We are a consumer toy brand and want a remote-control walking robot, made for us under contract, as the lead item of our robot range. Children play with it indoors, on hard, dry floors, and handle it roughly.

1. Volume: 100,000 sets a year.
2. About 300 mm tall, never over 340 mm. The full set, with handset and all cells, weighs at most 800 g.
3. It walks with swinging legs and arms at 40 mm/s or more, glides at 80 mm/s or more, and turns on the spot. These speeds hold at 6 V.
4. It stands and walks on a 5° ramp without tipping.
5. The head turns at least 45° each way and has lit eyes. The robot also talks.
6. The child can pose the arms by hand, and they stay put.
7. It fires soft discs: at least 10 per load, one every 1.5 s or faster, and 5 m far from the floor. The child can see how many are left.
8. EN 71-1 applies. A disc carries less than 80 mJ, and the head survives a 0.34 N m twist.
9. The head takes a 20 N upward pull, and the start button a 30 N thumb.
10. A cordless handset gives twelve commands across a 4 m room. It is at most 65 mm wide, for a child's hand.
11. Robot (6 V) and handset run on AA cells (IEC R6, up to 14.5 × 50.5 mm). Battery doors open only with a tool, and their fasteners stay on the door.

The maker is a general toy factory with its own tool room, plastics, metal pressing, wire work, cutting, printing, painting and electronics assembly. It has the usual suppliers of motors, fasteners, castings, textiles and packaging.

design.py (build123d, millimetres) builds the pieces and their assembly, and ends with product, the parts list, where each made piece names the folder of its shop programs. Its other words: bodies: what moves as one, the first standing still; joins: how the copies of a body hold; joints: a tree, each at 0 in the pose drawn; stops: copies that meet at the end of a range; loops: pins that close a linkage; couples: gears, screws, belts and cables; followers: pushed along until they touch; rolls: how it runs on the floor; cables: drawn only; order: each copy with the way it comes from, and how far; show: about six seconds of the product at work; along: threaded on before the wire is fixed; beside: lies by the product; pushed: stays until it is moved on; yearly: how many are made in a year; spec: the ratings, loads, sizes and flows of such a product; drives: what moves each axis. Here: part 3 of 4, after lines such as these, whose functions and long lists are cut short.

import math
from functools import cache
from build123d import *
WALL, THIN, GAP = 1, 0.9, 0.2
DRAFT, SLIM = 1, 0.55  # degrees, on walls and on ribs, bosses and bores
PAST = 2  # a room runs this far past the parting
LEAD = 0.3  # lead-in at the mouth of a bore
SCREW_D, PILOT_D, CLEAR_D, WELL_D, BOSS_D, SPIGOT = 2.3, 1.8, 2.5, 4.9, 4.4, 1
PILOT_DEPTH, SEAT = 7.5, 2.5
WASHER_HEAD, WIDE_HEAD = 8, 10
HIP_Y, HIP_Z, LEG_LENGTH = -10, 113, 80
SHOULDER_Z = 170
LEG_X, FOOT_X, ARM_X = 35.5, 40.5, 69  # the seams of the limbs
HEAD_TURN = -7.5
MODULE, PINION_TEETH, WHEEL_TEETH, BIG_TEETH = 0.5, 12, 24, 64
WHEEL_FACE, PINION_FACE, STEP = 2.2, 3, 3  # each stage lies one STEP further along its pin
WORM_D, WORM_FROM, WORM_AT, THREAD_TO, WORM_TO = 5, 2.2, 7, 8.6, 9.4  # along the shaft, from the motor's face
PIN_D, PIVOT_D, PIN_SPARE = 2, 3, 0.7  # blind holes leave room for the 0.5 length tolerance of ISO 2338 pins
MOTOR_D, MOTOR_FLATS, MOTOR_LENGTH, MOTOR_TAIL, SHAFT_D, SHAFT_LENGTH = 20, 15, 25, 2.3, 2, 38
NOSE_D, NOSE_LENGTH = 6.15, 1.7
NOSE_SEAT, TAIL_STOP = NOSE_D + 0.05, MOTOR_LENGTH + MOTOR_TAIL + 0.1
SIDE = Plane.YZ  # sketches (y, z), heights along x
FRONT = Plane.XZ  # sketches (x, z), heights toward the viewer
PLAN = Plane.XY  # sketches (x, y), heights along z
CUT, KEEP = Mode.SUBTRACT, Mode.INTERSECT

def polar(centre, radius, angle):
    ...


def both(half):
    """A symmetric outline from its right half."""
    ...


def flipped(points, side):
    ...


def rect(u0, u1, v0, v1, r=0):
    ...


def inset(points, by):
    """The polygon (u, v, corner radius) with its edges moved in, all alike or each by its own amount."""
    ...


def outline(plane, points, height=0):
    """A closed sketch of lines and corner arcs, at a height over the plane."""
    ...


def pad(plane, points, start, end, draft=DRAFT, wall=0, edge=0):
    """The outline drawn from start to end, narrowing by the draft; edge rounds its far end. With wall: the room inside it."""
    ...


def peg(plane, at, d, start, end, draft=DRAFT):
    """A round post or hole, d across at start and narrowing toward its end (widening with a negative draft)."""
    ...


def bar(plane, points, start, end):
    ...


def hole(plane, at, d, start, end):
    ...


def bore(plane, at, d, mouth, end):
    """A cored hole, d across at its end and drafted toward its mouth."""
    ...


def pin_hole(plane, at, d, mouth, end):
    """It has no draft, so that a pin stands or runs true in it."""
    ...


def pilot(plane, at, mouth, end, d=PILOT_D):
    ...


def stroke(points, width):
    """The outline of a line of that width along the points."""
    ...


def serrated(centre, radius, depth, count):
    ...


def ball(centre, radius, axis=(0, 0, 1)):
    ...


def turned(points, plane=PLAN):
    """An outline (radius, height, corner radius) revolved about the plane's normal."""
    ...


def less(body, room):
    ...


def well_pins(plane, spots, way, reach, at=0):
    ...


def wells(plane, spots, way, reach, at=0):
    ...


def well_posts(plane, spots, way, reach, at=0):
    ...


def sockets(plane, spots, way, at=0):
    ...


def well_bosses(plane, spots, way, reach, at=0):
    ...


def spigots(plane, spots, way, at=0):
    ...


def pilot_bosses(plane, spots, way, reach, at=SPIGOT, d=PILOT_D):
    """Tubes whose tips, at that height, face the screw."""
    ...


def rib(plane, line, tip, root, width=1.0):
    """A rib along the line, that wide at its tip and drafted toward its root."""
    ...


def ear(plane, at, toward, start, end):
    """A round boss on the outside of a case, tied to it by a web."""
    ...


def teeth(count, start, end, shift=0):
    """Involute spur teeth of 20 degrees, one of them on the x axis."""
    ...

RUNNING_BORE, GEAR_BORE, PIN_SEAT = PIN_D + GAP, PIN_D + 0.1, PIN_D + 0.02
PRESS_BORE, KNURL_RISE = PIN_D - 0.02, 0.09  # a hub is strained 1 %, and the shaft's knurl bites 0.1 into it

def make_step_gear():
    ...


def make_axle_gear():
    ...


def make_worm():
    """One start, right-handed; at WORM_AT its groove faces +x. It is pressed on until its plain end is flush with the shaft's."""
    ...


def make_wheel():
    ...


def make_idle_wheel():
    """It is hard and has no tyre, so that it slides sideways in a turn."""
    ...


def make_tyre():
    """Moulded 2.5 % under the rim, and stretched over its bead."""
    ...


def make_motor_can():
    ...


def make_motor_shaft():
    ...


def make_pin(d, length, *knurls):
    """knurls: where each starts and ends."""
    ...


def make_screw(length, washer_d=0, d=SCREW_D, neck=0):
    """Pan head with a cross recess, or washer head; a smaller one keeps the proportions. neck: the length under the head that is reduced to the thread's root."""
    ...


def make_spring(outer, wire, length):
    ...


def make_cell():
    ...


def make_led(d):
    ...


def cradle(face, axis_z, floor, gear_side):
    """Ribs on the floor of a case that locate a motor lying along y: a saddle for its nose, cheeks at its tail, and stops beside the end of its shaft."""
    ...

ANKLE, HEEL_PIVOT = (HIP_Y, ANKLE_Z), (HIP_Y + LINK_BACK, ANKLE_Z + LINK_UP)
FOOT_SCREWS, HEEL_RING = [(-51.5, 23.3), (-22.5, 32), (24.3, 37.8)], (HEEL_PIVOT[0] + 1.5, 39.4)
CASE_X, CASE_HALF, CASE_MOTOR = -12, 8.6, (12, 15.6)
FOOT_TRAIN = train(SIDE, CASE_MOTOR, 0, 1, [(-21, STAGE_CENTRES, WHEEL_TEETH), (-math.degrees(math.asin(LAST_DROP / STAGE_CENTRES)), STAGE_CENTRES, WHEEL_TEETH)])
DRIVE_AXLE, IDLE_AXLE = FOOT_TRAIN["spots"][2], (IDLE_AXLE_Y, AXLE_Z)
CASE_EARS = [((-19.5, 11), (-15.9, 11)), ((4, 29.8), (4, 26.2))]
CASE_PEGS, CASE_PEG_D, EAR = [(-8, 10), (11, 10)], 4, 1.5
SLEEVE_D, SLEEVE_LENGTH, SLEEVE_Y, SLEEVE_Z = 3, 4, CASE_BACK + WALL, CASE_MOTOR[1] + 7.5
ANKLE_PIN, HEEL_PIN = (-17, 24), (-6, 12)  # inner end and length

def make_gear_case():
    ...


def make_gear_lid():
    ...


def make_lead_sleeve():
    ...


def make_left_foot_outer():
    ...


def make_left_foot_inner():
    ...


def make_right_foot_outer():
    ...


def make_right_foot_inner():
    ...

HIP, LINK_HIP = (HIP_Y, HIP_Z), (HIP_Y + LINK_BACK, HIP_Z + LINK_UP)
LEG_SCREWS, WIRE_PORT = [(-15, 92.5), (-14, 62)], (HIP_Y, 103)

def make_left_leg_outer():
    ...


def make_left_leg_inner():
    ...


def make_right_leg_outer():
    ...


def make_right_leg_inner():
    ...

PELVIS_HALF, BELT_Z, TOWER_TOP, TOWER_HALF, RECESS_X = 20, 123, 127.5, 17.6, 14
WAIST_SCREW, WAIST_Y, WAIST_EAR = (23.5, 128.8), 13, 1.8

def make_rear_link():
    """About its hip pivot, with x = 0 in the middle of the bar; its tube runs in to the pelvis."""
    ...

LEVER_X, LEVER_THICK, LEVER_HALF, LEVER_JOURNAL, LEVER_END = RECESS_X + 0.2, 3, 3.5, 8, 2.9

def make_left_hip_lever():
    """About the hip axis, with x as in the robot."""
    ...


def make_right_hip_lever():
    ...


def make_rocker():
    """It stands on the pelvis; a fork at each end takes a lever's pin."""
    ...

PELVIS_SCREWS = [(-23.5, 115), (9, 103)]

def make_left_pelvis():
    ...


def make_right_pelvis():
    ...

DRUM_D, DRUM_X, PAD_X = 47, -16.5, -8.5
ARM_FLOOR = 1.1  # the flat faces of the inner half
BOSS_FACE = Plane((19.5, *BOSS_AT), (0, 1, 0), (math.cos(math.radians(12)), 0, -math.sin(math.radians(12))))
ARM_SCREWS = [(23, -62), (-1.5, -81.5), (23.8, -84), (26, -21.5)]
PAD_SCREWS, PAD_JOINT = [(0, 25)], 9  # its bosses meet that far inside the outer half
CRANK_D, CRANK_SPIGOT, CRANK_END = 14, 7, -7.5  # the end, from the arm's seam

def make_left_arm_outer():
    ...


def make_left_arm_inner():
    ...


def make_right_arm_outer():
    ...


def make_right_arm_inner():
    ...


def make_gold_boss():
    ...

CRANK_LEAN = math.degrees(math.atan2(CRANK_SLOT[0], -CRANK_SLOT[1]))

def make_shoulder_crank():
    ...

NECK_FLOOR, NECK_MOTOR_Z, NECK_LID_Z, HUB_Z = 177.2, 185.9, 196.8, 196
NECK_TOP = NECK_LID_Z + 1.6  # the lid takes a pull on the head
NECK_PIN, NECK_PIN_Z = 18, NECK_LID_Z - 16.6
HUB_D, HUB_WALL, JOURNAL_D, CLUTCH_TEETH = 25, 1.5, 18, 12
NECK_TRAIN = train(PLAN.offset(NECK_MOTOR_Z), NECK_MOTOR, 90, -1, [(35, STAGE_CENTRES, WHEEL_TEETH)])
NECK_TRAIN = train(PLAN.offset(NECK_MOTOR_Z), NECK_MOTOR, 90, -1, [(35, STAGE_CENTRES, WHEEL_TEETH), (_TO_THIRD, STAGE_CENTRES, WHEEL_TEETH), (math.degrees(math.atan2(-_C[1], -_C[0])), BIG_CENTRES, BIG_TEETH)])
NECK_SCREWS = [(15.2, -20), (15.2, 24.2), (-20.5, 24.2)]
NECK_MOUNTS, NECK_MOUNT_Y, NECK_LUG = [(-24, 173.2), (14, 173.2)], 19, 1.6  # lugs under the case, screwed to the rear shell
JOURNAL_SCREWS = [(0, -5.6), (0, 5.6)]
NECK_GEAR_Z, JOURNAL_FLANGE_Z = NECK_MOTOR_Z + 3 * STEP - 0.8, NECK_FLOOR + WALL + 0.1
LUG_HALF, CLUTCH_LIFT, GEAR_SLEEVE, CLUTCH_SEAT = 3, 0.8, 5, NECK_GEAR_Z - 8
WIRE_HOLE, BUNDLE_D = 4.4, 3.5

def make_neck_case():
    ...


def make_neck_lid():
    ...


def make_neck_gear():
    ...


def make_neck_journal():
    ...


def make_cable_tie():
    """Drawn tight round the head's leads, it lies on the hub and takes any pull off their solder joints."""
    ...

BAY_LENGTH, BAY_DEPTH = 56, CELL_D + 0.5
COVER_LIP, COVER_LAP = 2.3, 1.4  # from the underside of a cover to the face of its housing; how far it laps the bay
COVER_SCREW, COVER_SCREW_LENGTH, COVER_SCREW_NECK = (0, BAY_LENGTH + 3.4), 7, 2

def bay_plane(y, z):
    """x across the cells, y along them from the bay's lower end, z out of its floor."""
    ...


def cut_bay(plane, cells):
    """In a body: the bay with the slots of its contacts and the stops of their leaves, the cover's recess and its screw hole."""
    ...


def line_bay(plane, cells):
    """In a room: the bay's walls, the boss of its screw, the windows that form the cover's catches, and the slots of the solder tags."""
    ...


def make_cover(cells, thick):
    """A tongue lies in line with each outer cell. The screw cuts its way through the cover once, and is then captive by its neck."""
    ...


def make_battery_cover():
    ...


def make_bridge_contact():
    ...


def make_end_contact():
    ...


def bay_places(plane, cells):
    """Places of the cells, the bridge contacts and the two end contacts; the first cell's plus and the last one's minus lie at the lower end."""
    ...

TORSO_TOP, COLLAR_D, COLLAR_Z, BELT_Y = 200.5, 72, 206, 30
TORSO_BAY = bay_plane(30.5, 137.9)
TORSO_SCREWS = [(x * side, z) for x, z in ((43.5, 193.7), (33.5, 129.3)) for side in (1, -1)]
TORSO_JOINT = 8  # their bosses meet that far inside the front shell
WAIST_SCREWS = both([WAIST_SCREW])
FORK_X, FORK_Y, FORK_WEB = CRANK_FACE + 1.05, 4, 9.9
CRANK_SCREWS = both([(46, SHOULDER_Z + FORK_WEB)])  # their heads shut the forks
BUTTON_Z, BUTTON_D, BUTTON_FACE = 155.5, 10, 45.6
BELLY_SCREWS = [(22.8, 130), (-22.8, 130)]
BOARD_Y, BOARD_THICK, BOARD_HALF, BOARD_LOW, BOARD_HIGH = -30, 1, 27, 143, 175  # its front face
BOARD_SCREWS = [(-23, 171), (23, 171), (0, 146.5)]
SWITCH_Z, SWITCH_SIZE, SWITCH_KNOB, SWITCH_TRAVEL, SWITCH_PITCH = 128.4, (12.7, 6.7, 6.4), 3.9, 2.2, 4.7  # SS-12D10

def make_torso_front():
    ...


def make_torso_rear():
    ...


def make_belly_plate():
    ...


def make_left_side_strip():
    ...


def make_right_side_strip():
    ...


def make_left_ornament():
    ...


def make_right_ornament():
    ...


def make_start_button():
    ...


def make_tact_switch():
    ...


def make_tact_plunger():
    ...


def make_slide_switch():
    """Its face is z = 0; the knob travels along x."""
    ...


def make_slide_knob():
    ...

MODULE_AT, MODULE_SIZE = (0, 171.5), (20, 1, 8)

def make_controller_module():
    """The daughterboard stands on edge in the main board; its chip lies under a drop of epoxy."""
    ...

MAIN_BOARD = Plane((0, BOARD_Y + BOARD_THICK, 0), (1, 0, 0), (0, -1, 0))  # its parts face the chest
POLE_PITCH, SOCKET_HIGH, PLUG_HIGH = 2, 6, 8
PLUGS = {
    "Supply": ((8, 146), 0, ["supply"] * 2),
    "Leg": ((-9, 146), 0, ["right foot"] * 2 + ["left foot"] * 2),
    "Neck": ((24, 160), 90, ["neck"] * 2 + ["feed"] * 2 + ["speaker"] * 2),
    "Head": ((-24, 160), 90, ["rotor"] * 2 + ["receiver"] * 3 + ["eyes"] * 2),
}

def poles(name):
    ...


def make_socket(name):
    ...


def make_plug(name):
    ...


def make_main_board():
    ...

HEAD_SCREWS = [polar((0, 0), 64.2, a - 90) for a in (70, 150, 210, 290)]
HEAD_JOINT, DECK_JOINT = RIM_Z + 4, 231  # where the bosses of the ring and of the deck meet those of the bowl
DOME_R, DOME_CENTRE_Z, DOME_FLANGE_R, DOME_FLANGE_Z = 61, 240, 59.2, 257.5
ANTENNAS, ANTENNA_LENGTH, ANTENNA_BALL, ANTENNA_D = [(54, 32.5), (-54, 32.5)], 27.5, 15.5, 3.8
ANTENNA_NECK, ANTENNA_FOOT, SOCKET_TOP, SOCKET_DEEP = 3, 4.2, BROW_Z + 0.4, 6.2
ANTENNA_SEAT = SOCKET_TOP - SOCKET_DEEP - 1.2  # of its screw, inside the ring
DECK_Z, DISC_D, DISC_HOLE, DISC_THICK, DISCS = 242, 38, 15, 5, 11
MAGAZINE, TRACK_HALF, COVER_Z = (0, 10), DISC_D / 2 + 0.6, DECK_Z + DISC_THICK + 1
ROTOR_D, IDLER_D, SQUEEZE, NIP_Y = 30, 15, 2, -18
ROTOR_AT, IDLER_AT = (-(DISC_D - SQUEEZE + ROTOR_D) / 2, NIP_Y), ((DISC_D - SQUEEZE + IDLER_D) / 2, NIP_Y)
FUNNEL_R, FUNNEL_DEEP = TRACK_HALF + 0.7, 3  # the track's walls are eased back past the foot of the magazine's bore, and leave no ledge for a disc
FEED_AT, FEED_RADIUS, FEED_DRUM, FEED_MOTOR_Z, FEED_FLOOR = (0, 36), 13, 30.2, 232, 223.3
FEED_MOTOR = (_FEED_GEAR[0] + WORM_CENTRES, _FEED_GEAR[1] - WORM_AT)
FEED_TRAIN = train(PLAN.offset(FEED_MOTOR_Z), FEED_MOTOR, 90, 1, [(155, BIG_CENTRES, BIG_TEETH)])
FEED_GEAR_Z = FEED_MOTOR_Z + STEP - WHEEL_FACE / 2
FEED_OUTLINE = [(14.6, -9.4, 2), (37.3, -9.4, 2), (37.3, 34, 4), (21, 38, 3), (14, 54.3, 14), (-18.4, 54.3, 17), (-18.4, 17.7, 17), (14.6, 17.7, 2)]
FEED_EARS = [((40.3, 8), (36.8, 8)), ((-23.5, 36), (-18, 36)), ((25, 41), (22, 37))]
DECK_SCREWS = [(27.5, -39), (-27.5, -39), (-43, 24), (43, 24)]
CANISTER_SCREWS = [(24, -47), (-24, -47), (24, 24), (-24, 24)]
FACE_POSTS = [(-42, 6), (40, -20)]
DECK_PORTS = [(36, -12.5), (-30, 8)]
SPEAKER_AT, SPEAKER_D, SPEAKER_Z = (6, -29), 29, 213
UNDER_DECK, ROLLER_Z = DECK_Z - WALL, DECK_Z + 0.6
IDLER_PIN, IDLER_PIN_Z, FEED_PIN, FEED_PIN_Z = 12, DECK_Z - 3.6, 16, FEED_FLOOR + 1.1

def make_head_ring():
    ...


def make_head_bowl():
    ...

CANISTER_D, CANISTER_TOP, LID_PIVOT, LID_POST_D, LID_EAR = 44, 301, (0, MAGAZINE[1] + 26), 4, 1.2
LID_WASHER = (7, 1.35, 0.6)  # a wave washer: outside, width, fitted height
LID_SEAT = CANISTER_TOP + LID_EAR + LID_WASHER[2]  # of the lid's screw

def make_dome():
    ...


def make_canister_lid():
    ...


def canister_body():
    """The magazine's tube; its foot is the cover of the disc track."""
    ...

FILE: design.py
def canister_room():
    with BuildPart() as room:
        add(peg(PLAN, MAGAZINE, 2 * TRACK_HALF, CANISTER_TOP, COVER_Z - 1, -SLIM))
        add([bar(PLAN, window, COVER_Z - 1, COVER_Z + 2) for window in (rect(-13, 13, 35, 48, 3), rect(-12, 12, -52, -15, 10))])
        add([hole(PLAN, s, CLEAR_D, COVER_Z - 1, COVER_Z + 2) for s in CANISTER_SCREWS] + [pin_hole(PLAN, IDLER_AT, PIN_D + 0.05, COVER_Z, IDLER_PIN_Z + IDLER_PIN + PIN_SPARE)])
    return room.part


def make_canister():
    return less(canister_body(), canister_room())


def deck_pins():
    """The seat of the idler's pin, and the wells of the deck's screws."""
    return [pin_hole(PLAN, IDLER_AT, PIN_SEAT, DECK_Z + 0.5, IDLER_PIN_Z), *well_pins(PLAN, DECK_SCREWS, 1, DECK_Z + 0.2 - DECK_JOINT, DECK_JOINT)]


def make_deck():
    wall = lambda line: pad(PLAN, stroke(line, 1.3), DECK_Z - 0.5, COVER_Z, SLIM)
    over_gear = FEED_MOTOR_Z + WHEEL_FACE / 2 + PINION_FACE + 0.15
    with BuildPart() as deck:
        add(bar(PLAN, [(-22, -61.3, 1), (22, -61.3, 1), (32, -42, 4), (45, -24, 6), (47.5, 28, 5), (24, 47, 6), (19, 56.5, 3), (-19, 56.5, 3), (-27, 41, 6), (-47.5, 28, 5), (-47.5, 4), (-44, -30, 5), (-32, -42, 4)], UNDER_DECK, DECK_Z))
        x = TRACK_HALF + 0.65
        add([wall([(side * (x + 1), -59), (side * x, NIP_Y - clear)]) for side, clear in ((1, 8), (-1, 11))] + [wall([(side * x, NIP_Y + clear), (side * x, 52)]) for side, clear in ((1, 8), (-1, 11))])
        add(turned([(0, COVER_Z - FUNNEL_DEEP), (TRACK_HALF - GAP, COVER_Z - FUNNEL_DEEP), (FUNNEL_R, COVER_Z), (0, COVER_Z)], Plane(MAGAZINE)), mode=CUT)
        add([pad(PLAN, rect(*sorted((math.copysign(x - 0.3, u), u + math.copysign(2.3, u))), v - 2.3, v + 2.3, 0.8), DECK_Z - 0.5, COVER_Z, SLIM) for u, v in CANISTER_SCREWS])
        add([peg(PLAN, IDLER_AT, 4.6, DECK_Z - 0.5, DECK_Z + 0.5), peg(PLAN, IDLER_AT, 4.6, DECK_Z - 0.5, IDLER_PIN_Z - WALL)])
        add([peg(PLAN, FEED_TRAIN["spots"][0], 4.2, over_gear, DECK_Z - 0.5, -SLIM), *well_posts(PLAN, DECK_SCREWS, 1, DECK_Z - 0.5 - DECK_JOINT, DECK_JOINT)])
        add([rib(PLAN, [(FEED_MOTOR[0] - 4, FEED_MOTOR[1] - at), (FEED_MOTOR[0] + 4, FEED_MOTOR[1] - at)], FEED_MOTOR_Z + MOTOR_FLATS / 2 + 0.05, DECK_Z - 0.5) for at in (4, 20)])
        u, v = ROTOR_AT  # the launch motor's sleeve
        sleeve = [(u + a * (MOTOR_FLATS / 2 + 0.05), v + b * 6.8) for a, b in ((1, -1), (1, 1))]
        sleeve = [*sleeve, (u + 3.3, v + 10.1), (u - 3.3, v + 10.1), *[(2 * u - a, b) for a, b in reversed(sleeve)], (u - 3.3, v - 10.1), (u + 3.3, v - 10.1)]
        add(pad(PLAN, inset(sleeve, -1.7), DECK_Z - 0.5, UNDER_DECK - 10, SLIM))
        add(pad(PLAN, inset(sleeve, -0.2), UNDER_DECK, UNDER_DECK - 11, -SLIM), mode=CUT)
        through = [(ROTOR_AT, NOSE_SEAT), (FEED_AT, FEED_DRUM + 0.4), *[(s, CLEAR_D) for s in FACE_POSTS + [at for at, _ in FEED_EARS]], *[(s, 5) for s in DECK_PORTS]]
        add([hole(PLAN, s, d, UNDER_DECK - 0.01, DECK_Z + 0.01) for s, d in through], mode=CUT)
        add([bar(PLAN, window, UNDER_DECK - 1, DECK_Z + 1) for window in (rect(-12, 12, -55, 16, 10), rect(-38, -28.5, 13, 30, 4), rect(22.5, 34, 3.5, 14.5, 3), rect(23, 35, -33.5, -25, 3))], mode=CUT)  # the discs slide on either side of the first window
        add([peg(PLAN, s, PILOT_D - 0.08, UNDER_DECK, COVER_Z + 0.2, -SLIM) for s in CANISTER_SCREWS], mode=CUT)
        add([*deck_pins(), *sockets(PLAN, DECK_SCREWS, 1, DECK_JOINT), pin_hole(PLAN, FEED_TRAIN["spots"][0], PIN_SEAT, over_gear, FEED_PIN_Z + FEED_PIN + PIN_SPARE - 0.1)], mode=CUT)
    return deck.part


ROLLER_HIGH, ROTOR_HUB = 4.6, (UNDER_DECK + NOSE_LENGTH + 0.4 - ROLLER_Z, UNDER_DECK + WORM_TO - ROLLER_Z)


def rotor_body():
    """Its ribs bite the foam: on a smooth rim the disc would slip. It is pressed on until its hub is flush with the shaft's end."""
    return pad(PLAN, serrated((0, 0), ROTOR_D / 2, 0.4, 48), 0, ROLLER_HIGH, SLIM) + peg(PLAN, (0, 0), 4.4, ROLLER_HIGH - 0.5, ROTOR_HUB[1])


def idler_body():
    return peg(PLAN, (0, 0), IDLER_D, 0, ROLLER_HIGH, SLIM)


def roller_cup(d):
    """It leaves a flat-topped cup with a hub."""
    return turned([(2.3, -1), (d / 2 - 1.2, -1), (d / 2 - 1.3, ROLLER_HIGH - WALL), (2.4, ROLLER_HIGH - WALL)])


def rotor_room():
    low, high = ROTOR_HUB
    return roller_cup(ROTOR_D - 0.5) + hole(PLAN, (0, 0), 6, -1, low) + pin_hole(PLAN, (0, 0), PRESS_BORE, low, high + 0.2)


def idler_room():
    return [roller_cup(IDLER_D), bore(PLAN, (0, 0), RUNNING_BORE, 0, ROLLER_HIGH + 0.2)]


def make_rotor():
    return less(rotor_body(), rotor_room())


def make_idler():
    return less(idler_body(), idler_room())


PUSHER_SLOT_Y, PUSHER_HIGH, FEED_PIN_D = FEED_AT[1] + FEED_RADIUS, 4.4, 3
NOSE_R = TRACK_HALF + 1.4  # drawn back, the pusher's nose stands 0.9 behind the foot of the magazine's bore, so that the next disc drops


def pusher_outline():
    apex, horn = MAGAZINE[1] + NOSE_R / math.cos(math.radians(35)), 14
    front = apex - horn * math.tan(math.radians(35))
    return both([(0, apex, NOSE_R), (horn, front), (TRACK_HALF - GAP, front, 1), (TRACK_HALF - GAP, 56, 4)])


def pusher_body():
    return pad(PLAN, pusher_outline(), 0, PUSHER_HIGH, SLIM)


def pusher_room():
    slot = rect(-FEED_RADIUS - 2.2, FEED_RADIUS + 2.2, PUSHER_SLOT_Y - FEED_PIN_D / 2 - 0.1, PUSHER_SLOT_Y + FEED_PIN_D / 2 + 0.1, 1.4)
    with BuildPart() as room:
        add(pad(PLAN, pusher_outline(), 0, PUSHER_HIGH, SLIM, 1.1))
        add(bar(PLAN, rect(-25, 25, PUSHER_SLOT_Y - 3, PUSHER_SLOT_Y + 3), -3, 5), mode=CUT)
        add(pad(PLAN, inset(slot, -0.05), -1, 5, SLIM))
    return room.part


def make_pusher():
    return less(pusher_body(), pusher_room())


def feed_crank_body():
    """Its pin points along +y, where the pusher is drawn back."""
    top = DECK_Z - 0.1 - FEED_GEAR_Z
    with BuildPart() as body:
        add(Rot(0, 0, FEED_TRAIN["turns"][1]) * teeth(BIG_TEETH, 0, WHEEL_FACE))
        add([peg(PLAN, (0, 0), FEED_DRUM, 1, top, SLIM), peg(PLAN, (0, FEED_RADIUS), FEED_PIN_D, top - 1, top + 3)])
    return body.part


def feed_crank_room():
    top = DECK_Z - 0.1 - FEED_GEAR_Z
    with BuildPart() as room:
        add(peg(PLAN, (0, 0), FEED_DRUM - 2.4, -1, top - 1.1))
        add(peg(PLAN, (0, 0), 4.8, 0, top, -SLIM), mode=CUT)
        add(pin_hole(PLAN, (0, 0), GEAR_BORE, 0, FEED_PIN_Z + FEED_PIN + PIN_SPARE - FEED_GEAR_Z))  # blind, so that it shuts its pin in
    return room.part


def make_feed_crank():
    return less(feed_crank_body(), feed_crank_room())


def feed_case_body():
    with BuildPart() as body:
        add(pad(PLAN, FEED_OUTLINE, UNDER_DECK, FEED_FLOOR, SLIM))
        for at, toward in FEED_EARS:
            add(ear(PLAN, at, toward, UNDER_DECK, UNDER_DECK - 6.5))
    return body.part


def feed_case_room():
    floor, (x, y) = FEED_FLOOR + 0.5, FEED_MOTOR
    with BuildPart() as room:
        add(pad(PLAN, FEED_OUTLINE, UNDER_DECK, FEED_FLOOR, SLIM, WALL))
        for spot, top in zip(FEED_TRAIN["spots"], (FEED_MOTOR_Z - WHEEL_FACE / 2 - 0.1, FEED_GEAR_Z - 0.1)):
            add(peg(PLAN, spot, 4.2, top, floor, -SLIM), mode=CUT)
            add(pin_hole(PLAN, spot, PIN_SEAT, top, FEED_PIN_Z))
        add(cradle(FEED_MOTOR, FEED_MOTOR_Z, floor, -1), mode=CUT)
        add([bar(PLAN, window, FEED_FLOOR - 1, FEED_FLOOR + 2) for window in (rect(x - 5, x + 5, y - 19, y - 5, 3), rect(-14, -6, 28, 44, 3.8), rect(6, 13, 33, 45, 3.3))])  # air for the motor
        add([pilot(PLAN, at, UNDER_DECK, UNDER_DECK - 7) for at, _ in FEED_EARS] + [bar(PLAN, rect(x - 9, x + 9, y - 27, y - 24.6), FEED_FLOOR - 1, FEED_FLOOR + 2)])
    return room.part


def make_feed_case():
    return less(feed_case_body(), feed_case_room())


def make_disc():
    with BuildPart() as disc:
        with BuildSketch():
            Circle(DISC_D / 2)
            Circle(DISC_HOLE / 2, mode=CUT)
        extrude(amount=DISC_THICK)
    return disc.part


def make_speaker():
    with BuildPart() as speaker:
        add(turned([(0, 1.5), (SPEAKER_D / 2 - 2, 0), (SPEAKER_D / 2, 0), (SPEAKER_D / 2, 2), (8, 3.4), (8, 5.4), (0, 5.4)]))
    return speaker.part


FACE_Z, FACE_TOP, EYE_X, EYE_Z, EYE_Y, EYE_D, EYE_BARREL = DOME_FLANGE_Z - THIN - 0.05, 279.5, 25.3, 272.6, -31.6, 14, 9

EYE_HOOD, RECEIVER_AT = EYE_D / 2 + 1.1, (0, -20.5)


def face_skin(wall=0):
    with BuildPart() as skin:
        add(pad(PLAN, both([(0, -30.5, 90), (37, -27, 6), (42, -12, 10), (40, 22, 10), (22, 36, 14)]), FACE_Z, FACE_TOP, 3, wall, 2.5))
        add([pad(PLAN, rect(x - 9.2, x + 9.2, EYE_Y - 0.7, -14, 3.2), FACE_Z, FACE_TOP + 3, DRAFT, wall, 2.2) for x in (EYE_X, -EYE_X)])
        add([pad(PLAN, rect(x - 6, x + 6, -17, 12, 5.5), FACE_Z, FACE_TOP - 4.5, 4, wall, 3.5) for x in (42.5, -42.5)])  # cheeks
        add([pad(PLAN, both([(0, -y, 50), (half, 1.6 - y, 1), (half, -25)]), FACE_Z, top, 2, wall) for y, half, top in ((35.5, 17, 263.5), (34, 16.8, 268), (32.6, 13, 274))])  # brow bars
        add(ball((0, 0, DOME_CENTRE_Z), DOME_R - 2.5 - wall), mode=KEEP)
    return skin.part


def eye_pin(x, end=EYE_Y - 2):
    """The seat and the hole of an eye lens."""
    return hole(FRONT, (x, EYE_Z), EYE_BARREL + GAP, -EYE_Y - 1.6, -end) + hole(FRONT, (x, EYE_Z), EYE_D + GAP, -EYE_Y, -end)


def face_body():
    u, v = RECEIVER_AT
    with BuildPart() as body:
        add(face_skin(0))
        add(hole(PLAN, (0, 0), 2 * DOME_FLANGE_R, FACE_Z, FACE_Z + THIN))
        add([bar(PLAN, rect(x - 6, x + 6, y, y + 1.1, 0.4), FACE_TOP + 2, FACE_TOP + 3.7) for x in (EYE_X, -EYE_X) for y in (-24, -21.5, -19)])  # eyebrow ribs
        arch = bar(FRONT, both([(EYE_HOOD + 0.3, FACE_Z), (EYE_HOOD, EYE_Z + EYE_HOOD, EYE_HOOD - 0.3)]), -EYE_Y - 1.2, 40)
        hood = arch & pad(PLAN, rect(-10, 10, EYE_Y - 1.9, -25), FACE_Z + 0.5, FACE_TOP + 3)
        add([Pos(x, 0, 0) * hood for x in (EYE_X, -EYE_X)])  # hoods round the eyes
        add(bar(PLAN, rect(u - 4.2, u + 4.2, v - 2.8, v + 2.8, 0.5), FACE_TOP - 0.5, FACE_TOP + 1.6))
        add(bar(PLAN, rect(u - 3.05, u + 3.05, v - 1.55, v + 1.55), FACE_TOP, FACE_TOP + 2), mode=CUT)
    return body.part


def face_room():
    u, v = RECEIVER_AT
    with BuildPart() as room:
        add(face_skin(THIN))
        add([peg(PLAN, s, BOSS_D + 0.3, FACE_Z - PAST, FACE_TOP, -SLIM) for s in FACE_POSTS], mode=CUT)
        add([hole(PLAN, MAGAZINE, CANISTER_D - 1.6, FACE_TOP - 4, FACE_TOP + 6), bar(PLAN, rect(u - 2.7, u + 2.7, v - 0.7, v + 0.7), FACE_TOP - 2, FACE_TOP + 1)])
        add([hole(PLAN, s, 5, FACE_Z - 1, FACE_Z + WALL + 0.1) for s in DECK_SCREWS])  # for the driver
        add([pad(PLAN, rect(x - 7, x + 7, EYE_Y - 0.9, -25), FACE_Z - 0.1, EYE_Z - EYE_HOOD - 0.2) for x in (EYE_X, -EYE_X)])  # behind the hoods
    return room.part


def make_face_carrier():
    with BuildPart() as face:
        add(less(face_body(), face_room()))
        add([eye_pin(x) for x in (EYE_X, -EYE_X)], mode=CUT)
        add([peg(PLAN, s, BOSS_D, DECK_Z, FACE_Z, -SLIM) for s in FACE_POSTS])
        add([pilot(PLAN, s, DECK_Z, FACE_Z - 0.1) for s in FACE_POSTS], mode=CUT)
    return face.part


def lens_body():
    """Its seat is z = 0; the lamp is cemented in from behind."""
    return turned([(0, 3), (2.6, 3, 3), (4.2, 1.7), (4.8, 1), (5.6, 1.4), (EYE_D / 2 - 0.1, 1.1, 0.4), (EYE_D / 2, 0), (EYE_BARREL / 2, 0), (EYE_BARREL / 2, -2.8), (0, -2.8)])


def lens_room():
    return turned([(0, -3), (2.6, -3), (2.55, -0.2), (2.3, 1.6, 1), (0, 1.6)])


def make_eye_lens():
    return less(lens_body(), lens_room())


def make_receiver():
    with BuildPart() as receiver:
        add([bar(PLAN, rect(-3, 3, -1.5, 1.5), 0, 8.5), ball((0, -1.2, 5), 2.3, (0, 1, 0)) & bar(PLAN, rect(-3, 3, -4, 0), 0, 9)])
        add([bar(PLAN, rect(x - 0.25, x + 0.25, -0.2, 0.2), -4, 1) for x in (-2.3, 0, 2.3)])
    return receiver.part


def antenna_pilot():
    return pilot(PLAN, (0, 0), -SOCKET_DEEP, -0.7)


def make_antenna_stem():
    """It is tough, and bends away from a knock. Its foot is screwed to the ring from inside, and the ball closes round its head; z = 0 is the top of its socket."""
    neck, under_ball = ANTENNA_NECK / 2, ANTENNA_LENGTH - ANTENNA_BALL / 2
    foot = [(0, -SOCKET_DEEP), (ANTENNA_FOOT / 2 - LEAD, -SOCKET_DEEP), (ANTENNA_FOOT / 2, LEAD - SOCKET_DEEP), (ANTENNA_FOOT / 2, 0), (ANTENNA_D / 2, 0.3)]
    ribs = [p for k in range(15) for p in ((ANTENNA_D / 2 - 0.35, 0.95 + 1.3 * k), (ANTENNA_D / 2, 1.6 + 1.3 * k))]
    head = [(neck, under_ball + 0.1), (neck, under_ball + 1.5), (2.4, under_ball + 1.5), (2.4, under_ball + 3), (0, under_ball + 3)]
    with BuildPart() as stem:
        add(turned(foot + ribs + head))
        add(antenna_pilot(), mode=CUT)
    return stem.part


def antenna_ball_body():
    """One of its two like halves."""
    return ball((0, 0, 0), ANTENNA_BALL / 2, (0, 1, 0)) & bar(FRONT, rect(-9, 9, -9, 9), 0, -9)


def antenna_ball_room():
    return ball((0, 0, 0), ANTENNA_BALL / 2 - WALL, (0, 1, 0)) + hole(PLAN, (0, 0), ANTENNA_NECK + 0.05, -5, -9)


def make_antenna_ball_half():
    return less(antenna_ball_body(), antenna_ball_room())

# ---------------------------------------------------------------- handset, drawn upright about its seam

HANDSET_AT, HANDSET_HIGH, HANDSET_FRONT = (139, -16, 0), 94, 10
HANDSET_OUTLINE = both([(6, 0, 8), (20, 4.5, 22), (27.6, 22, 24), (24.6, 47, 70), (27.8, 71, 24), (20, 89.5, 22), (6, HANDSET_HIGH, 8)])
HANDSET_BAY = bay_plane(1.1, 15)
HANDSET_BACK = HANDSET_BAY.origin.Y + BAY_DEPTH + COVER_LIP
GRIP_EDGE = [(14, 97), (9.8, 87.6), (16.5, 80.5, 12), (19, 71.5, 16), (16.6, 62.5, 10), (11.6, 56, 3), (11.6, 44.5, 3), (17.5, 35.2, 1), (33, 34.6), (33, 97)]
GRIP_NOTCHES = (70.5, 53.5, 45.5)
HANDSET_SCREWS = [(20.2, 24), (-20.2, 70), (0, 6), (-7, 88.3)]
KEY_BOARD_Y, KEY_BOARD_THICK, KEY_BOARD_SCREWS = 5, 1, [(0, 26.5), (-10.3, 54)]
SMALL_SCREW, BOARD_PROPS = 1.7, [(13.8, 68), (-13.8, 68), (0, 44)]
UPPER_KEYS, LOWER_KEYS, LAMP_AT, EMITTER_Z = (0, 69.5), (0, 26.5), (-11.5, 83.3), HANDSET_HIGH - WALL - 1.1
MAST_X, MAST_RINGS, THUMB_WHEEL, MEDALLION_D = -22.8, (69, 72, 75), (14, 89.6), 13
WHEEL_RIBS = 26
MAT_THICK, KEY_TOP = 1.2, HANDSET_FRONT + 1.1


def key_outlines():
    def sector(centre, inner, outer, a0, a1, slant0=0, slant1=0):
        arc = lambda r, a, b: [(*polar(centre, r, a), 0.6), (*polar(centre, r / math.cos(math.radians((b - a) / 2)), (a + b) / 2), r), (*polar(centre, r, b), 0.6)]
        return arc(outer, a0 - slant0, a1 + slant1) + arc(inner, a1, a0)

    keys = [sector(UPPER_KEYS, 9.7, 14.8, a + 10, a + 80, 3.5, 3.5) for a in (0, 90, 180, 270)]
    keys += [[(x, UPPER_KEYS[1] + way * z, r) for x, z, r in ((7.3, 1.6, 0.5), (4.6, 7.5, 7), (-4.6, 7.5, 7), (-7.3, 1.6, 0.5))] for way in (1, -1)]
    keys += [[(x, z + dz, r) for x, dz, r in ((7.8, 0, 1.6), (3.6, 2.6, 9), (-3.6, 2.6, 9), (-7.8, 0, 1.6), (-3.6, -2.6, 9), (3.6, -2.6, 9))] for z in (48, 39.5)]
    for side in (1, -1):
        keys += [flipped(sector(LOWER_KEYS, 8.6, 14.4, -14, 33, 0, 5), side), flipped(sector(LOWER_KEYS, 8.6, 14.4, -76, -33), side)]
    return keys


def key_centres():
    return [tuple(Face(outline(PLAN, points)).center())[:2] for points in key_outlines()]


def grip_zone(turn, grow=0):
    """The part of the front that a grip covers; the second grip is the first turned half round."""
    points = inset(GRIP_EDGE, -grow)
    return [(-p[0], HANDSET_HIGH - p[1], *p[2:]) for p in points] if turn else points


def handset_skin(way, wall=0, grow=0):
    depth = (HANDSET_FRONT if way > 0 else HANDSET_BACK) + grow
    return pad(FRONT, inset(HANDSET_OUTLINE, -grow), 0, way * depth, DRAFT if way < 0 else 2, wall, (6 if way > 0 else 5) + grow)


def mast(way, wall=0):
    rings = [p for z in MAST_RINGS for p in ((3.5, z - 1), (5.3, z - 0.9, 0.8), (5.3, z + 0.9, 0.8), (3.5, z + 1))]
    profile = rect(0, 3.5 - wall, 66, 85) if wall else [(0, 66), (3.5, 66), *rings, (3.5, 89.5), (3.2, 90), (3.2, 99, 1), (2.1, 100), (2, 109.5, 1.8), (0, 109.5)]
    whole = turned(profile, Plane((MAST_X, 0, 0), (0, -way, 0), (0, 0, 1)).rotated((0, 0, 180)))
    return whole if wall else whole & bar(FRONT, rect(-30, 0, 60, 120), 0, way * 6)


def emitter_seat(way):
    return Rot(0, 0, 90 * way) * hole(PLAN, (0, 0), 5.02, HANDSET_HIGH - 3, HANDSET_HIGH + 1)


def board_props():
    """They stand on the cell bay, and back the board against a thumb."""
    return [peg(FRONT, s, 2.6, KEY_BOARD_Y - KEY_BOARD_THICK - 0.1, -0.6, -DRAFT) for s in BOARD_PROPS]


def handset_body(way):
    with BuildPart() as body:
        add([handset_skin(way), mast(way)])
        if way > 0:
            add([pad(FRONT, grip_zone(turn, 0.1), -1, 13, -SLIM) for turn in (0, 1)], mode=CUT)
            add(peg(FRONT, LOWER_KEYS, MEDALLION_D + 0.8, HANDSET_FRONT - 0.5, HANDSET_FRONT + 0.4, 5) - peg(FRONT, LOWER_KEYS, MEDALLION_D - 0.8, HANDSET_FRONT, HANDSET_FRONT + 1, -5))
            spigots(FRONT, HANDSET_SCREWS, -1)
        else:
            add(bar(FRONT, serrated(THUMB_WHEEL, 8.2, 0.8, WHEEL_RIBS), 0, -2.8))
            add(board_props())
            cut_bay(HANDSET_BAY, 2)
            wells(FRONT, HANDSET_SCREWS, -1, 20)
    return body.part


def handset_room(way):
    with BuildPart() as room:
        add([handset_skin(way, WALL), mast(way, WALL), emitter_seat(way)])
        if way > 0:
            pilot_bosses(FRONT, HANDSET_SCREWS, -1, 11)
            pilot_bosses(FRONT, KEY_BOARD_SCREWS, -1, 6, -KEY_BOARD_Y, 0.8 * SMALL_SCREW)
            ledge = [(2, EMITTER_Z - 0.08), (2, EMITTER_Z - 1.1), (4.1, EMITTER_Z - 1.1), (4.1, HANDSET_HIGH), (3.1, HANDSET_HIGH), (3.1, EMITTER_Z - 0.08)]
            add([pad(FRONT, flipped(ledge, side), 0, HANDSET_FRONT, -SLIM) for side in (1, -1)], mode=CUT)  # they carry the infrared LED's flange
            add([peg(FRONT, (0, z), 1.6, KEY_BOARD_Y + MAT_THICK, HANDSET_FRONT, -DRAFT) for z in (15, 33.5, 52.7, UPPER_KEYS[1])], mode=CUT)  # they hold the mat down
            add([bar(FRONT, inset(points, -0.15), 7, 11) for points in key_outlines()] + [hole(FRONT, LAMP_AT, 3.1, 6, 11)])
        else:
            line_bay(HANDSET_BAY, 2)
            flutes = [bar(FRONT, stroke([polar(THUMB_WHEEL, r, 180 * k / WHEEL_RIBS) for r in (4.5, 9)], 0.6), 0, -0.5) for k in range(-3, 22, 2)]
            add([shape - handset_skin(-1, grow=0.3) for shape in (hole(FRONT, THUMB_WHEEL, 9.8, 0, -1.3), *flutes)])  # the thumb wheel's face
            add(board_props(), mode=CUT)
            add([rib(FRONT, [s, (s[0] + u, s[1] + v)], 0, -20, 5.6) for s, (u, v) in zip(HANDSET_SCREWS, ((-5, 0), (5, 0), (0, -5.4), (-0.8, 5)))], mode=CUT)  # they tie the bosses to the walls
            well_bosses(FRONT, HANDSET_SCREWS, -1, 20)
    return room.part


def make_handset_front():
    return less(handset_body(1), handset_room(1))


def make_handset_rear():
    return less(handset_body(-1), handset_room(-1))


def grip_body():
    with BuildPart() as body:
        add(handset_skin(1, grow=0.7) & pad(FRONT, grip_zone(0), -1, 13, -SLIM))
        notches = [pad(FRONT, rect(19.5 if z < 60 else 22.5, 32, z - 1.7, z + 1.7, 1.6), -1, 13, -SLIM) - handset_skin(1, grow=0.05) for z in GRIP_NOTCHES]
        add(notches, mode=CUT)
    return body.part


def grip_room():
    return handset_skin(1, WALL)


def make_grip():
    return less(grip_body(), grip_room())


def make_handset_cover():
    return make_cover(2, WALL)


KEY_BOARD = Plane((0, -KEY_BOARD_Y, 0), (-1, 0, 0), (0, 1, 0))  # its parts face the back, its key pads the mat
KEY_BOARD_OUTLINE = both([(13.5, 10.4), (16.8, 14), (16.8, 82.5), (14.5, 85.6)])


def make_key_board():
    with BuildPart() as board:
        add(bar(PLAN, KEY_BOARD_OUTLINE, 0, KEY_BOARD_THICK))
        add([hole(PLAN, (-x, z), 2, -1, 3) for x, z in KEY_BOARD_SCREWS] + [hole(PLAN, (-LAMP_AT[0] + u, LAMP_AT[1]), 0.9, -1, 3) for u in (-1.27, 1.27)], mode=CUT)
    return board.part


def key_mat_body():
    with BuildPart() as body:
        add(bar(FRONT, both([(9, 10.4), (16.4, 18), (16.4, 35), (10.4, 42), (10.4, 56), (16.4, 62), (16.4, 76), (6, 85.4)]), KEY_BOARD_Y, KEY_BOARD_Y + MAT_THICK))
        add([pad(FRONT, points, KEY_BOARD_Y + 1, KEY_TOP, SLIM) for points in key_outlines()])
    return body.part


def key_mat_room():
    """Under each key a hollow leaves a thin web, and a post, printed with carbon ink, hangs over its pads."""
    with BuildPart() as room:
        add([bar(FRONT, inset(points, -0.5), KEY_BOARD_Y - 1, KEY_BOARD_Y + 0.65) for points in key_outlines()])
        add([hole(FRONT, s, 3.4, KEY_BOARD_Y + 0.45, KEY_BOARD_Y + 1) for s in key_centres()], mode=CUT)
        add([hole(FRONT, s, BOSS_D + 0.4, KEY_BOARD_Y - 1, KEY_BOARD_Y + 2) for s in KEY_BOARD_SCREWS])
    return room.part


def make_key_mat():
    return less(key_mat_body(), key_mat_room())


# ---------------------------------------------------------------- where the pieces stand

HEAD, HANDSET = Rot(0, 0, HEAD_TURN), Pos(*HANDSET_AT)
SIDES = {"left": 1, "right": -1}
ARM_SPRING, CLUTCH_SPRING = (9.2, 0.9, CRANK_END - DRUM_X - ARM_FLOOR), (23, 1.3, NECK_GEAR_Z - CLUTCH_SEAT)  # outside, wire, fitted length


def at(plane, spot, height, way=1):
    """A place on the plane whose z axis points along its normal (1) or against it (-1)."""
    return Plane(plane.from_local_coords((*spot, height)), plane.x_dir, plane.z_dir * way).location


def across(x, spot, way):
    return at(SIDE, spot, x, way)


def gear_case_at(side):
    return Pos(side * (FOOT_X + CASE_X), 0, 0)


def crank_at(side):
    return Pos(0, 0, SHOULDER_Z) * Rot(CRANK_LEAN, 0, 0) * Rot(0, 0, 90 - 90 * side)


def gold_boss_at(side):
    hand = lambda v: (side * v.X, v.Y, v.Z)
    return Pos(side * ARM_X, 0, SHOULDER_Z) * Plane(hand(BOSS_FACE.origin), BOSS_FACE.x_dir * side, hand(BOSS_FACE.z_dir)).location


MOTORS = [*(gear_case_at(side) * FOOT_TRAIN["motor"] for side in (1, -1)), NECK_TRAIN["motor"], HEAD * FEED_TRAIN["motor"], HEAD * Pos(*ROTOR_AT, UNDER_DECK) * Rot(0, 0, 90)]
STEP_GEARS = [*(gear_case_at(side) * gear for side in (1, -1) for gear in FOOT_TRAIN["gears"][:2]), *NECK_TRAIN["gears"][:3], HEAD * FEED_TRAIN["gears"][0]]
WHEELS, IDLE_WHEELS = ([across(side * FOOT_X, axle, 1) for side in (1, -1)] for axle in (DRIVE_AXLE, IDLE_AXLE))
SOCKETS = {name: at(FRONT, centre, -BOARD_Y - BOARD_THICK, -1) * Rot(0, 0, -turn) for name, (centre, turn, _) in PLUGS.items()}
EYES = [HEAD * at(FRONT, (x, EYE_Z), -EYE_Y) for x in (EYE_X, -EYE_X)]
CELLS, BRIDGES, ENDS = (a + [HANDSET * place for place in b] for a, b in zip(bay_places(TORSO_BAY, 4), bay_places(HANDSET_BAY, 2)))
BUTTON, POWER_SWITCH = at(FRONT, (0, BUTTON_Z), -BOARD_Y), at(FRONT, (0, SWITCH_Z), WALL - BELT_Y, -1)
RECEIVER, SPEAKER = HEAD * Pos(*RECEIVER_AT, FACE_TOP), HEAD * Pos(*SPEAKER_AT, SPEAKER_Z)
EMITTER, LAMP = HANDSET * Pos(0, 0, EMITTER_Z), HANDSET * at(FRONT, LAMP_AT, KEY_BOARD_Y)

if __name__ == "__main__":
    long_screw, short_screw, washer_screw, wide_screw = make_screw(8), make_screw(6), make_screw(8, WASHER_HEAD), make_screw(10, WIDE_HEAD)
    step_gear, worm, wheel, tyre, axle_gear = make_step_gear(), make_worm(), make_wheel(), make_tyre(), make_axle_gear()
    can, shaft, gear_case, gear_lid, link, crank = make_motor_can(), make_motor_shaft(), make_gear_case(), make_gear_lid(), make_rear_link(), make_shoulder_crank()
    boss, disc, lens, stem, ball_half, grip, cell = make_gold_boss(), make_disc(), make_eye_lens(), make_antenna_stem(), make_antenna_ball_half(), make_grip(), make_cell()
    bridge, end_contact, led, idle_wheel = make_bridge_contact(), make_end_contact(), make_led(5), make_idle_wheel()
    captive_screw = make_screw(COVER_SCREW_LENGTH, neck=COVER_SCREW_NECK)
    assembly = Compound(children=[
        Location() * make_torso_rear(),  # Torso rear-1
        Location() * make_torso_front(),  # Torso front-1
        *[at(FRONT, s, TORSO_JOINT - SEAT, -1) * long_screw for s in TORSO_SCREWS],  # Torso screw
        *[at(FRONT, s, WAIST_EAR - WAIST_Y) * long_screw for s in WAIST_SCREWS],  # Waist screw
        *[at(FRONT, s, FORK_Y) * washer_screw for s in CRANK_SCREWS],  # Crank screw
        *[at(FRONT, s, NECK_LUG - NECK_MOUNT_Y) * short_screw for s in NECK_MOUNTS],  # Neck mount screw
        Location() * make_belly_plate(),  # Belly plate-1
        *[at(FRONT, s, BELT_Y + EAR) * short_screw for s in BELLY_SCREWS],  # Belly screw
        Location() * make_left_side_strip(),  # Left side strip-1
        Location() * make_right_side_strip(),  # Right side strip-1
        Location() * make_left_ornament(),  # Left ornament-1
        Location() * make_right_ornament(),  # Right ornament-1
        BUTTON * make_start_button(),  # Start button-1
        MAIN_BOARD.location * make_main_board(),  # Main board-1
        BUTTON * make_tact_switch(),  # Start switch-1
        BUTTON * make_tact_plunger(),  # Start switch plunger-1
        at(FRONT, MODULE_AT, -BOARD_Y) * make_controller_module(),  # Controller module-1
        *[at(FRONT, s, -BOARD_Y - BOARD_THICK, -1) * short_screw for s in BOARD_SCREWS],  # Board screw
        SOCKETS["Supply"] * make_socket("Supply"),  # Supply socket-1
        SOCKETS["Supply"] * make_plug("Supply"),  # Supply plug-1
        SOCKETS["Leg"] * make_socket("Leg"),  # Leg socket-1
        SOCKETS["Leg"] * make_plug("Leg"),  # Leg plug-1
        SOCKETS["Neck"] * make_socket("Neck"),  # Neck socket-1
        SOCKETS["Neck"] * make_plug("Neck"),  # Neck plug-1
        SOCKETS["Head"] * make_socket("Head"),  # Head socket-1
        SOCKETS["Head"] * make_plug("Head"),  # Head plug-1
        POWER_SWITCH * make_slide_switch(),  # Power switch-1
        POWER_SWITCH * make_slide_knob(),  # Power switch knob-1
        *[place * cell for place in CELLS],  # Cell
        *[place * bridge for place in BRIDGES],  # Bridge contact
        *[place * end_contact for place in ENDS],  # End contact
        at(TORSO_BAY, (0, 0), BAY_DEPTH) * make_battery_cover(),  # Battery cover-1
        *[place * at(bay, COVER_SCREW, BAY_DEPTH + WALL) * captive_screw for place, bay in ((Location(), TORSO_BAY), (HANDSET, HANDSET_BAY))],  # Cover screw
        *[place * can for place in MOTORS[:4]],  # Motor
        *[place * shaft for place in MOTORS[:4]],  # Motor shaft
        MOTORS[4] * can,  # Launch motor-1
        MOTORS[4] * shaft,  # Launch motor shaft-1
        *[place * worm for place in MOTORS[:4]],  # Worm
        *[place * step_gear for place in STEP_GEARS],  # Step gear
        Location() * make_neck_case(),  # Neck case-1
        Location() * make_neck_lid(),  # Neck lid-1
        *[Pos(*s, NECK_PIN_Z) * make_pin(PIN_D, NECK_PIN) for s in NECK_TRAIN["spots"][:3]],  # Neck gear pin
        *[Pos(*s, NECK_TOP) * long_screw for s in NECK_SCREWS],  # Neck case screw
        HEAD * make_neck_journal(),  # Neck journal-1
        Pos(0, 0, CLUTCH_SEAT) * make_spring(*CLUTCH_SPRING),  # Clutch spring-1
        HEAD * Pos(0, 0, NECK_GEAR_Z) * make_neck_gear(),  # Neck gear-1
        HEAD * make_head_bowl(),  # Head bowl-1
        *[HEAD * Pos(*s, HUB_Z + HUB_WALL) * long_screw for s in JOURNAL_SCREWS],  # Journal screw
        HEAD * Pos(0, 0, HUB_Z + HUB_WALL) * make_cable_tie(),  # Cable tie-1
        SPEAKER * make_speaker(),  # Speaker-1
        HEAD * make_deck(),  # Deck-1
        *[HEAD * Pos(*s, DECK_JOINT + SEAT) * long_screw for s in DECK_SCREWS],  # Deck screw
        HEAD * make_feed_case(),  # Feed case-1
        *[HEAD * Pos(*s, DECK_Z) * short_screw for s, _ in FEED_EARS],  # Feed case screw
        *[HEAD * Pos(*s, FEED_PIN_Z) * make_pin(PIN_D, FEED_PIN) for s in FEED_TRAIN["spots"]],  # Feed gear pin
        HEAD * Pos(*FEED_AT, FEED_GEAR_Z) * make_feed_crank(),  # Feed crank-1
        HEAD * Pos(0, 0, DECK_Z + 0.05) * make_pusher(),  # Pusher-1
        HEAD * Pos(*ROTOR_AT, ROLLER_Z) * make_rotor(),  # Rotor-1
        HEAD * Pos(*IDLER_AT, ROLLER_Z) * make_idler(),  # Idler-1
        HEAD * Pos(*IDLER_AT, IDLER_PIN_Z) * make_pin(PIN_D, IDLER_PIN),  # Idler pin-1
        HEAD * make_canister(),  # Canister-1
        *[HEAD * Pos(*s, COVER_Z + WALL) * short_screw for s in CANISTER_SCREWS],  # Canister screw
        *[HEAD * Pos(*MAGAZINE, DECK_Z + k * DISC_THICK) * disc for k in range(DISCS)],  # Disc
        HEAD * make_face_carrier(),  # Face carrier-1
        *[HEAD * at(PLAN, s, UNDER_DECK, -1) * long_screw for s in FACE_POSTS],  # Face screw
        *[place * lens for place in EYES],  # Eye lens
        *[place * Pos(0, 0, -7.6) * led for place in EYES],  # Eye LED
        RECEIVER * make_receiver(),  # Receiver-1
        HEAD * make_dome(),  # Dome-1
        HEAD * make_canister_lid(),  # Canister lid-1
        HEAD * Pos(*LID_PIVOT, CANISTER_TOP + LID_EAR) * make_spring(*LID_WASHER),  # Lid washer-1
        HEAD * Pos(*LID_PIVOT, LID_SEAT) * washer_screw,  # Lid screw-1
        HEAD * make_head_ring(),  # Head ring-1
        *[HEAD * at(PLAN, s, HEAD_JOINT - SEAT, -1) * long_screw for s in HEAD_SCREWS],  # Head screw
        *[HEAD * Pos(*s, SOCKET_TOP) * stem for s in ANTENNAS],  # Antenna stem
        *[HEAD * at(PLAN, s, ANTENNA_SEAT, -1) * short_screw for s in ANTENNAS],  # Antenna screw
        *[HEAD * Pos(*s, SOCKET_TOP + ANTENNA_LENGTH) * Rot(0, 0, turn) * ball_half for s in ANTENNAS for turn in (0, 180)],  # Antenna ball half
        Location() * make_left_pelvis(),  # Left pelvis-1
        Location() * make_right_pelvis(),  # Right pelvis-1
        *[across(SEAT, s, 1) * long_screw for s in PELVIS_SCREWS],  # Pelvis screw
        Pos(0, HIP_Y, TOWER_TOP + 0.05) * make_rocker(),  # Rocker-1
        Pos(0, *HIP) * make_left_hip_lever(),  # Left hip lever-1
        Pos(0, *HIP) * make_right_hip_lever(),  # Right hip lever-1
        *[across(side * LEVER_END, HIP, -side) * wide_screw for side in (1, -1)],  # Lever screw
        Pos(LEG_X, 0, 0) * make_left_leg_outer(),  # Left leg outer-1
        Pos(LEG_X, 0, 0) * make_left_leg_inner(),  # Left leg inner-1
        Pos(-LEG_X, 0, 0) * make_right_leg_outer(),  # Right leg outer-1
        Pos(-LEG_X, 0, 0) * make_right_leg_inner(),  # Right leg inner-1
        *[across(side * (LEG_X - SEAT), s, -side) * long_screw for side in (1, -1) for s in LEG_SCREWS],  # Leg screw
        *[across(side * (LEG_X + SEAT), HIP, side) * long_screw for side in (1, -1)],  # Hip screw
        *[Pos(side * FOOT_X, *LINK_HIP) * Rot(0, 0, 90 - 90 * side) * link for side in (1, -1)],  # Rear link
        *[across(side * (FOOT_X + 0.2), LINK_HIP, side) * washer_screw for side in (1, -1)],  # Link screw
        Pos(FOOT_X, 0, 0) * make_left_foot_outer(),  # Left foot outer-1
        Pos(FOOT_X, 0, 0) * make_left_foot_inner(),  # Left foot inner-1
        Pos(-FOOT_X, 0, 0) * make_right_foot_outer(),  # Right foot outer-1
        Pos(-FOOT_X, 0, 0) * make_right_foot_inner(),  # Right foot inner-1
        *[across(side * (FOOT_X - SEAT), s, -side) * long_screw for side in (1, -1) for s in FOOT_SCREWS],  # Foot screw
        *[across(side * (FOOT_X + ANKLE_PIN[0]), ANKLE, side) * make_pin(PIVOT_D, ANKLE_PIN[1]) for side in (1, -1)],  # Ankle pin
        *[across(side * (FOOT_X + HEEL_PIN[0]), HEEL_PIVOT, side) * make_pin(PIVOT_D, HEEL_PIN[1]) for side in (1, -1)],  # Heel pin
        *[gear_case_at(side) * gear_case for side in (1, -1)],  # Gear case
        *[gear_case_at(side) * gear_lid for side in (1, -1)],  # Gear lid
        *[gear_case_at(side) * across(EAR, s, 1) * short_screw for side in (1, -1) for s, _ in CASE_EARS],  # Gear case screw
        *[gear_case_at(side) * across(-7, s, 1) * make_pin(PIN_D, 14) for side in (1, -1) for s in FOOT_TRAIN["spots"][:2]],  # Foot gear pin
        *[gear_case_at(side) * FOOT_TRAIN["gears"][2] * axle_gear for side in (1, -1)],  # Axle gear
        *[gear_case_at(side) * at(FRONT, (0, SLEEVE_Z), -SLEEVE_Y) * make_lead_sleeve() for side in (1, -1)],  # Lead sleeve
        across(FOOT_X - 20, DRIVE_AXLE, 1) * make_pin(PIN_D, 30, (10, 14), (17, 23)),  # Left drive axle-1
        across(20 - FOOT_X, DRIVE_AXLE, -1) * make_pin(PIN_D, 30, (2, 6), (17, 23)),  # Right drive axle-1
        *[across(side * (FOOT_X - 10), IDLE_AXLE, side) * make_pin(PIN_D, 20, (8, 12)) for side in (1, -1)],  # Idle axle
        *[place * wheel for place in WHEELS],  # Wheel
        *[place * tyre for place in WHEELS],  # Tyre
        *[place * idle_wheel for place in IDLE_WHEELS],  # Idle wheel
        *[crank_at(side) * crank for side in (1, -1)],  # Shoulder crank
        Pos(ARM_X, 0, SHOULDER_Z) * make_left_arm_outer(),  # Left arm outer-1
        Pos(ARM_X, 0, SHOULDER_Z) * make_left_arm_inner(),  # Left arm inner-1
        Pos(-ARM_X, 0, SHOULDER_Z) * make_right_arm_outer(),  # Right arm outer-1
        Pos(-ARM_X, 0, SHOULDER_Z) * make_right_arm_inner(),  # Right arm inner-1
        *[across(side * (ARM_X + x - SEAT), (y, SHOULDER_Z + z), -side) * long_screw for side in (1, -1) for x, spots in ((0, ARM_SCREWS), (PAD_JOINT, PAD_SCREWS)) for y, z in spots],  # Arm screw
        *[across(side * (ARM_X + DRUM_X + ARM_FLOOR), (0, SHOULDER_Z), side) * make_spring(*ARM_SPRING) for side in (1, -1)],  # Shoulder spring
        *[across(side * (ARM_X + CRANK_END), (0, SHOULDER_Z), side) * wide_screw for side in (1, -1)],  # Shoulder screw
        *[gold_boss_at(side) * boss for side in (1, -1)],  # Gold boss
        HANDSET * make_handset_front(),  # Handset front-1
        HANDSET * make_handset_rear(),  # Handset rear-1
        *[HANDSET * turn * grip for turn in (Location(), Pos(0, 0, HANDSET_HIGH) * Rot(0, 180, 0))],  # Grip
        HANDSET * make_key_mat(),  # Key mat-1
        HANDSET * KEY_BOARD.location * make_key_board(),  # Key board-1
        *[HANDSET * at(KEY_BOARD, (-x, z), KEY_BOARD_THICK) * make_screw(4.5, d=SMALL_SCREW) for x, z in KEY_BOARD_SCREWS],  # Key board screw
        LAMP * make_led(3),  # Status LED-1
        EMITTER * led,  # Infrared LED-1
        HANDSET * at(HANDSET_BAY, (0, 0), BAY_DEPTH) * make_handset_cover(),  # Handset cover-1
        *[HANDSET * at(FRONT, s, -SEAT, -1) * long_screw for s in HANDSET_SCREWS],  # Handset screw
    ])


# ---------------------------------------------------------------- wiring

WIRE_D, PAD_PITCH = 0.8, 3.6

HANDSET_PADS = {"supply": [(14, 17.5), (-14, 17.5)], "emitter": [(PAD_PITCH / 2, 82.5), (-PAD_PITCH / 2, 82.5)]}
BUNDLE = [*(polar((0, 0), (BUNDLE_D - WIRE_D) / 2 - 0.02, 45 * k) for k in range(8)), *(polar((0, 0), 0.5, a) for a in (70, 190, 310))]  # the leads' places in the neck
RED, BLACK = "red plastic", "black plastic"


def lead(finish, *runs):
    """A wire through runs of (body, points); it leaves each point along the chord of its neighbours."""
    stops = [(body, Vector(p)) for body, points in runs for p in points]
    ways = [((stops[min(k + 1, len(stops) - 1)][1] - p).normalized() if k + 1 < len(stops) else Vector()) + ((p - stops[k - 1][1]).normalized() if k else Vector()) for k, (_, p) in enumerate(stops)]
    return {"d": WIRE_D, "finish": finish, "through": [[body, triple(p), triple(way.normalized())] for (body, p), way in zip(stops, ways)]}


def triple(vector):
    return [round(v, 3) for v in vector]


def moved(place, *points):
    return [(place * Pos(*p)).position for p in points]


def from_plug(name, k):
    """Out of its plug and round a bight at the back of the torso: the slack that lets the chest stand open while the plugs are pushed in."""
    plug = next(plug for plug, (_, _, leads) in PLUGS.items() if name in leads)
    n = PLUGS[plug][2].index(name) + (1 - k if name == "left foot" else k)  # the feet's red leads take the plug's outer poles, which are plus when they run forward
    (x, z), y = poles(plug)[n], BOARD_Y + BOARD_THICK + PLUG_HIGH
    if PLUGS[plug][1]:
        return flipped([(abs(x), y, z), (abs(x), y + 4, z), (abs(x) + 7, 2, z), (abs(x) + 3, 21, z), (15, 25, z), (8, 14, z)], math.copysign(1, x))
    u = n - 3 if plug == "Leg" else n + 2
    return [(x, y, z), (x, y + 4, z), (u, 8, z), (u, 17, 153), (u, 18, 163), (u, 22, 167), (u, 26, 163), (u, 25, 147)]


def foot_lead(name, side, k):
    """Down the pelvis, out under the hip, down the leg out of its tongue and through the sleeve to the motor's upper (0) or lower (1) tag."""
    e, case, back = k - 0.5, FOOT_X + CASE_X, CASE_MOTOR[0] - MOTOR_LENGTH - 1.1
    torso = [(1.4 + e, 17, 138.5), (1.4 + e, 7.5, 136), (1.4 + e, 5, 129), (1.4 + e, 5, 121), (3 + e, 1, 109), (9, -8 + e, 103.3), (15, HIP_Y + e, WIRE_PORT[1])]
    leg = [(24, HIP_Y + e, WIRE_PORT[1]), (31, -8.5 + e, 100), (LEG_X + e, -6, 88), (LEG_X + e, -6, 62), (LEG_X + e, -10.5, 44), (LEG_X + e, -12.5, 37.5), (LEG_X + e, -16, 35.4)]
    foot = [(LEG_X - 1 + e, -17.6, 33), (LEG_X - 2.5 + e, -18.1, 29.5), (case + 2 + e, -21.4, 26.6), (case + e * 0.8, -21.6, SLEEVE_Z + 0.6), *[(case + e * 0.8, SLEEVE_Y - u, SLEEVE_Z) for u in (SLEEVE_LENGTH, 0.3)], *([(case + 2.6, back, 21.6), (case + 6, back, CASE_MOTOR[1]), (case + 4, back, 10.3), (case + 0.4, back, 8.2)] if k else [(case - 0.3, back, SLEEVE_Z)])]
    return lead((RED, BLACK)[k], ("torso", from_plug(f"{name} foot", k) + flipped(torso, side)), (f"{name} leg", flipped(leg, side)), (f"{name} foot", flipped(foot, side)))
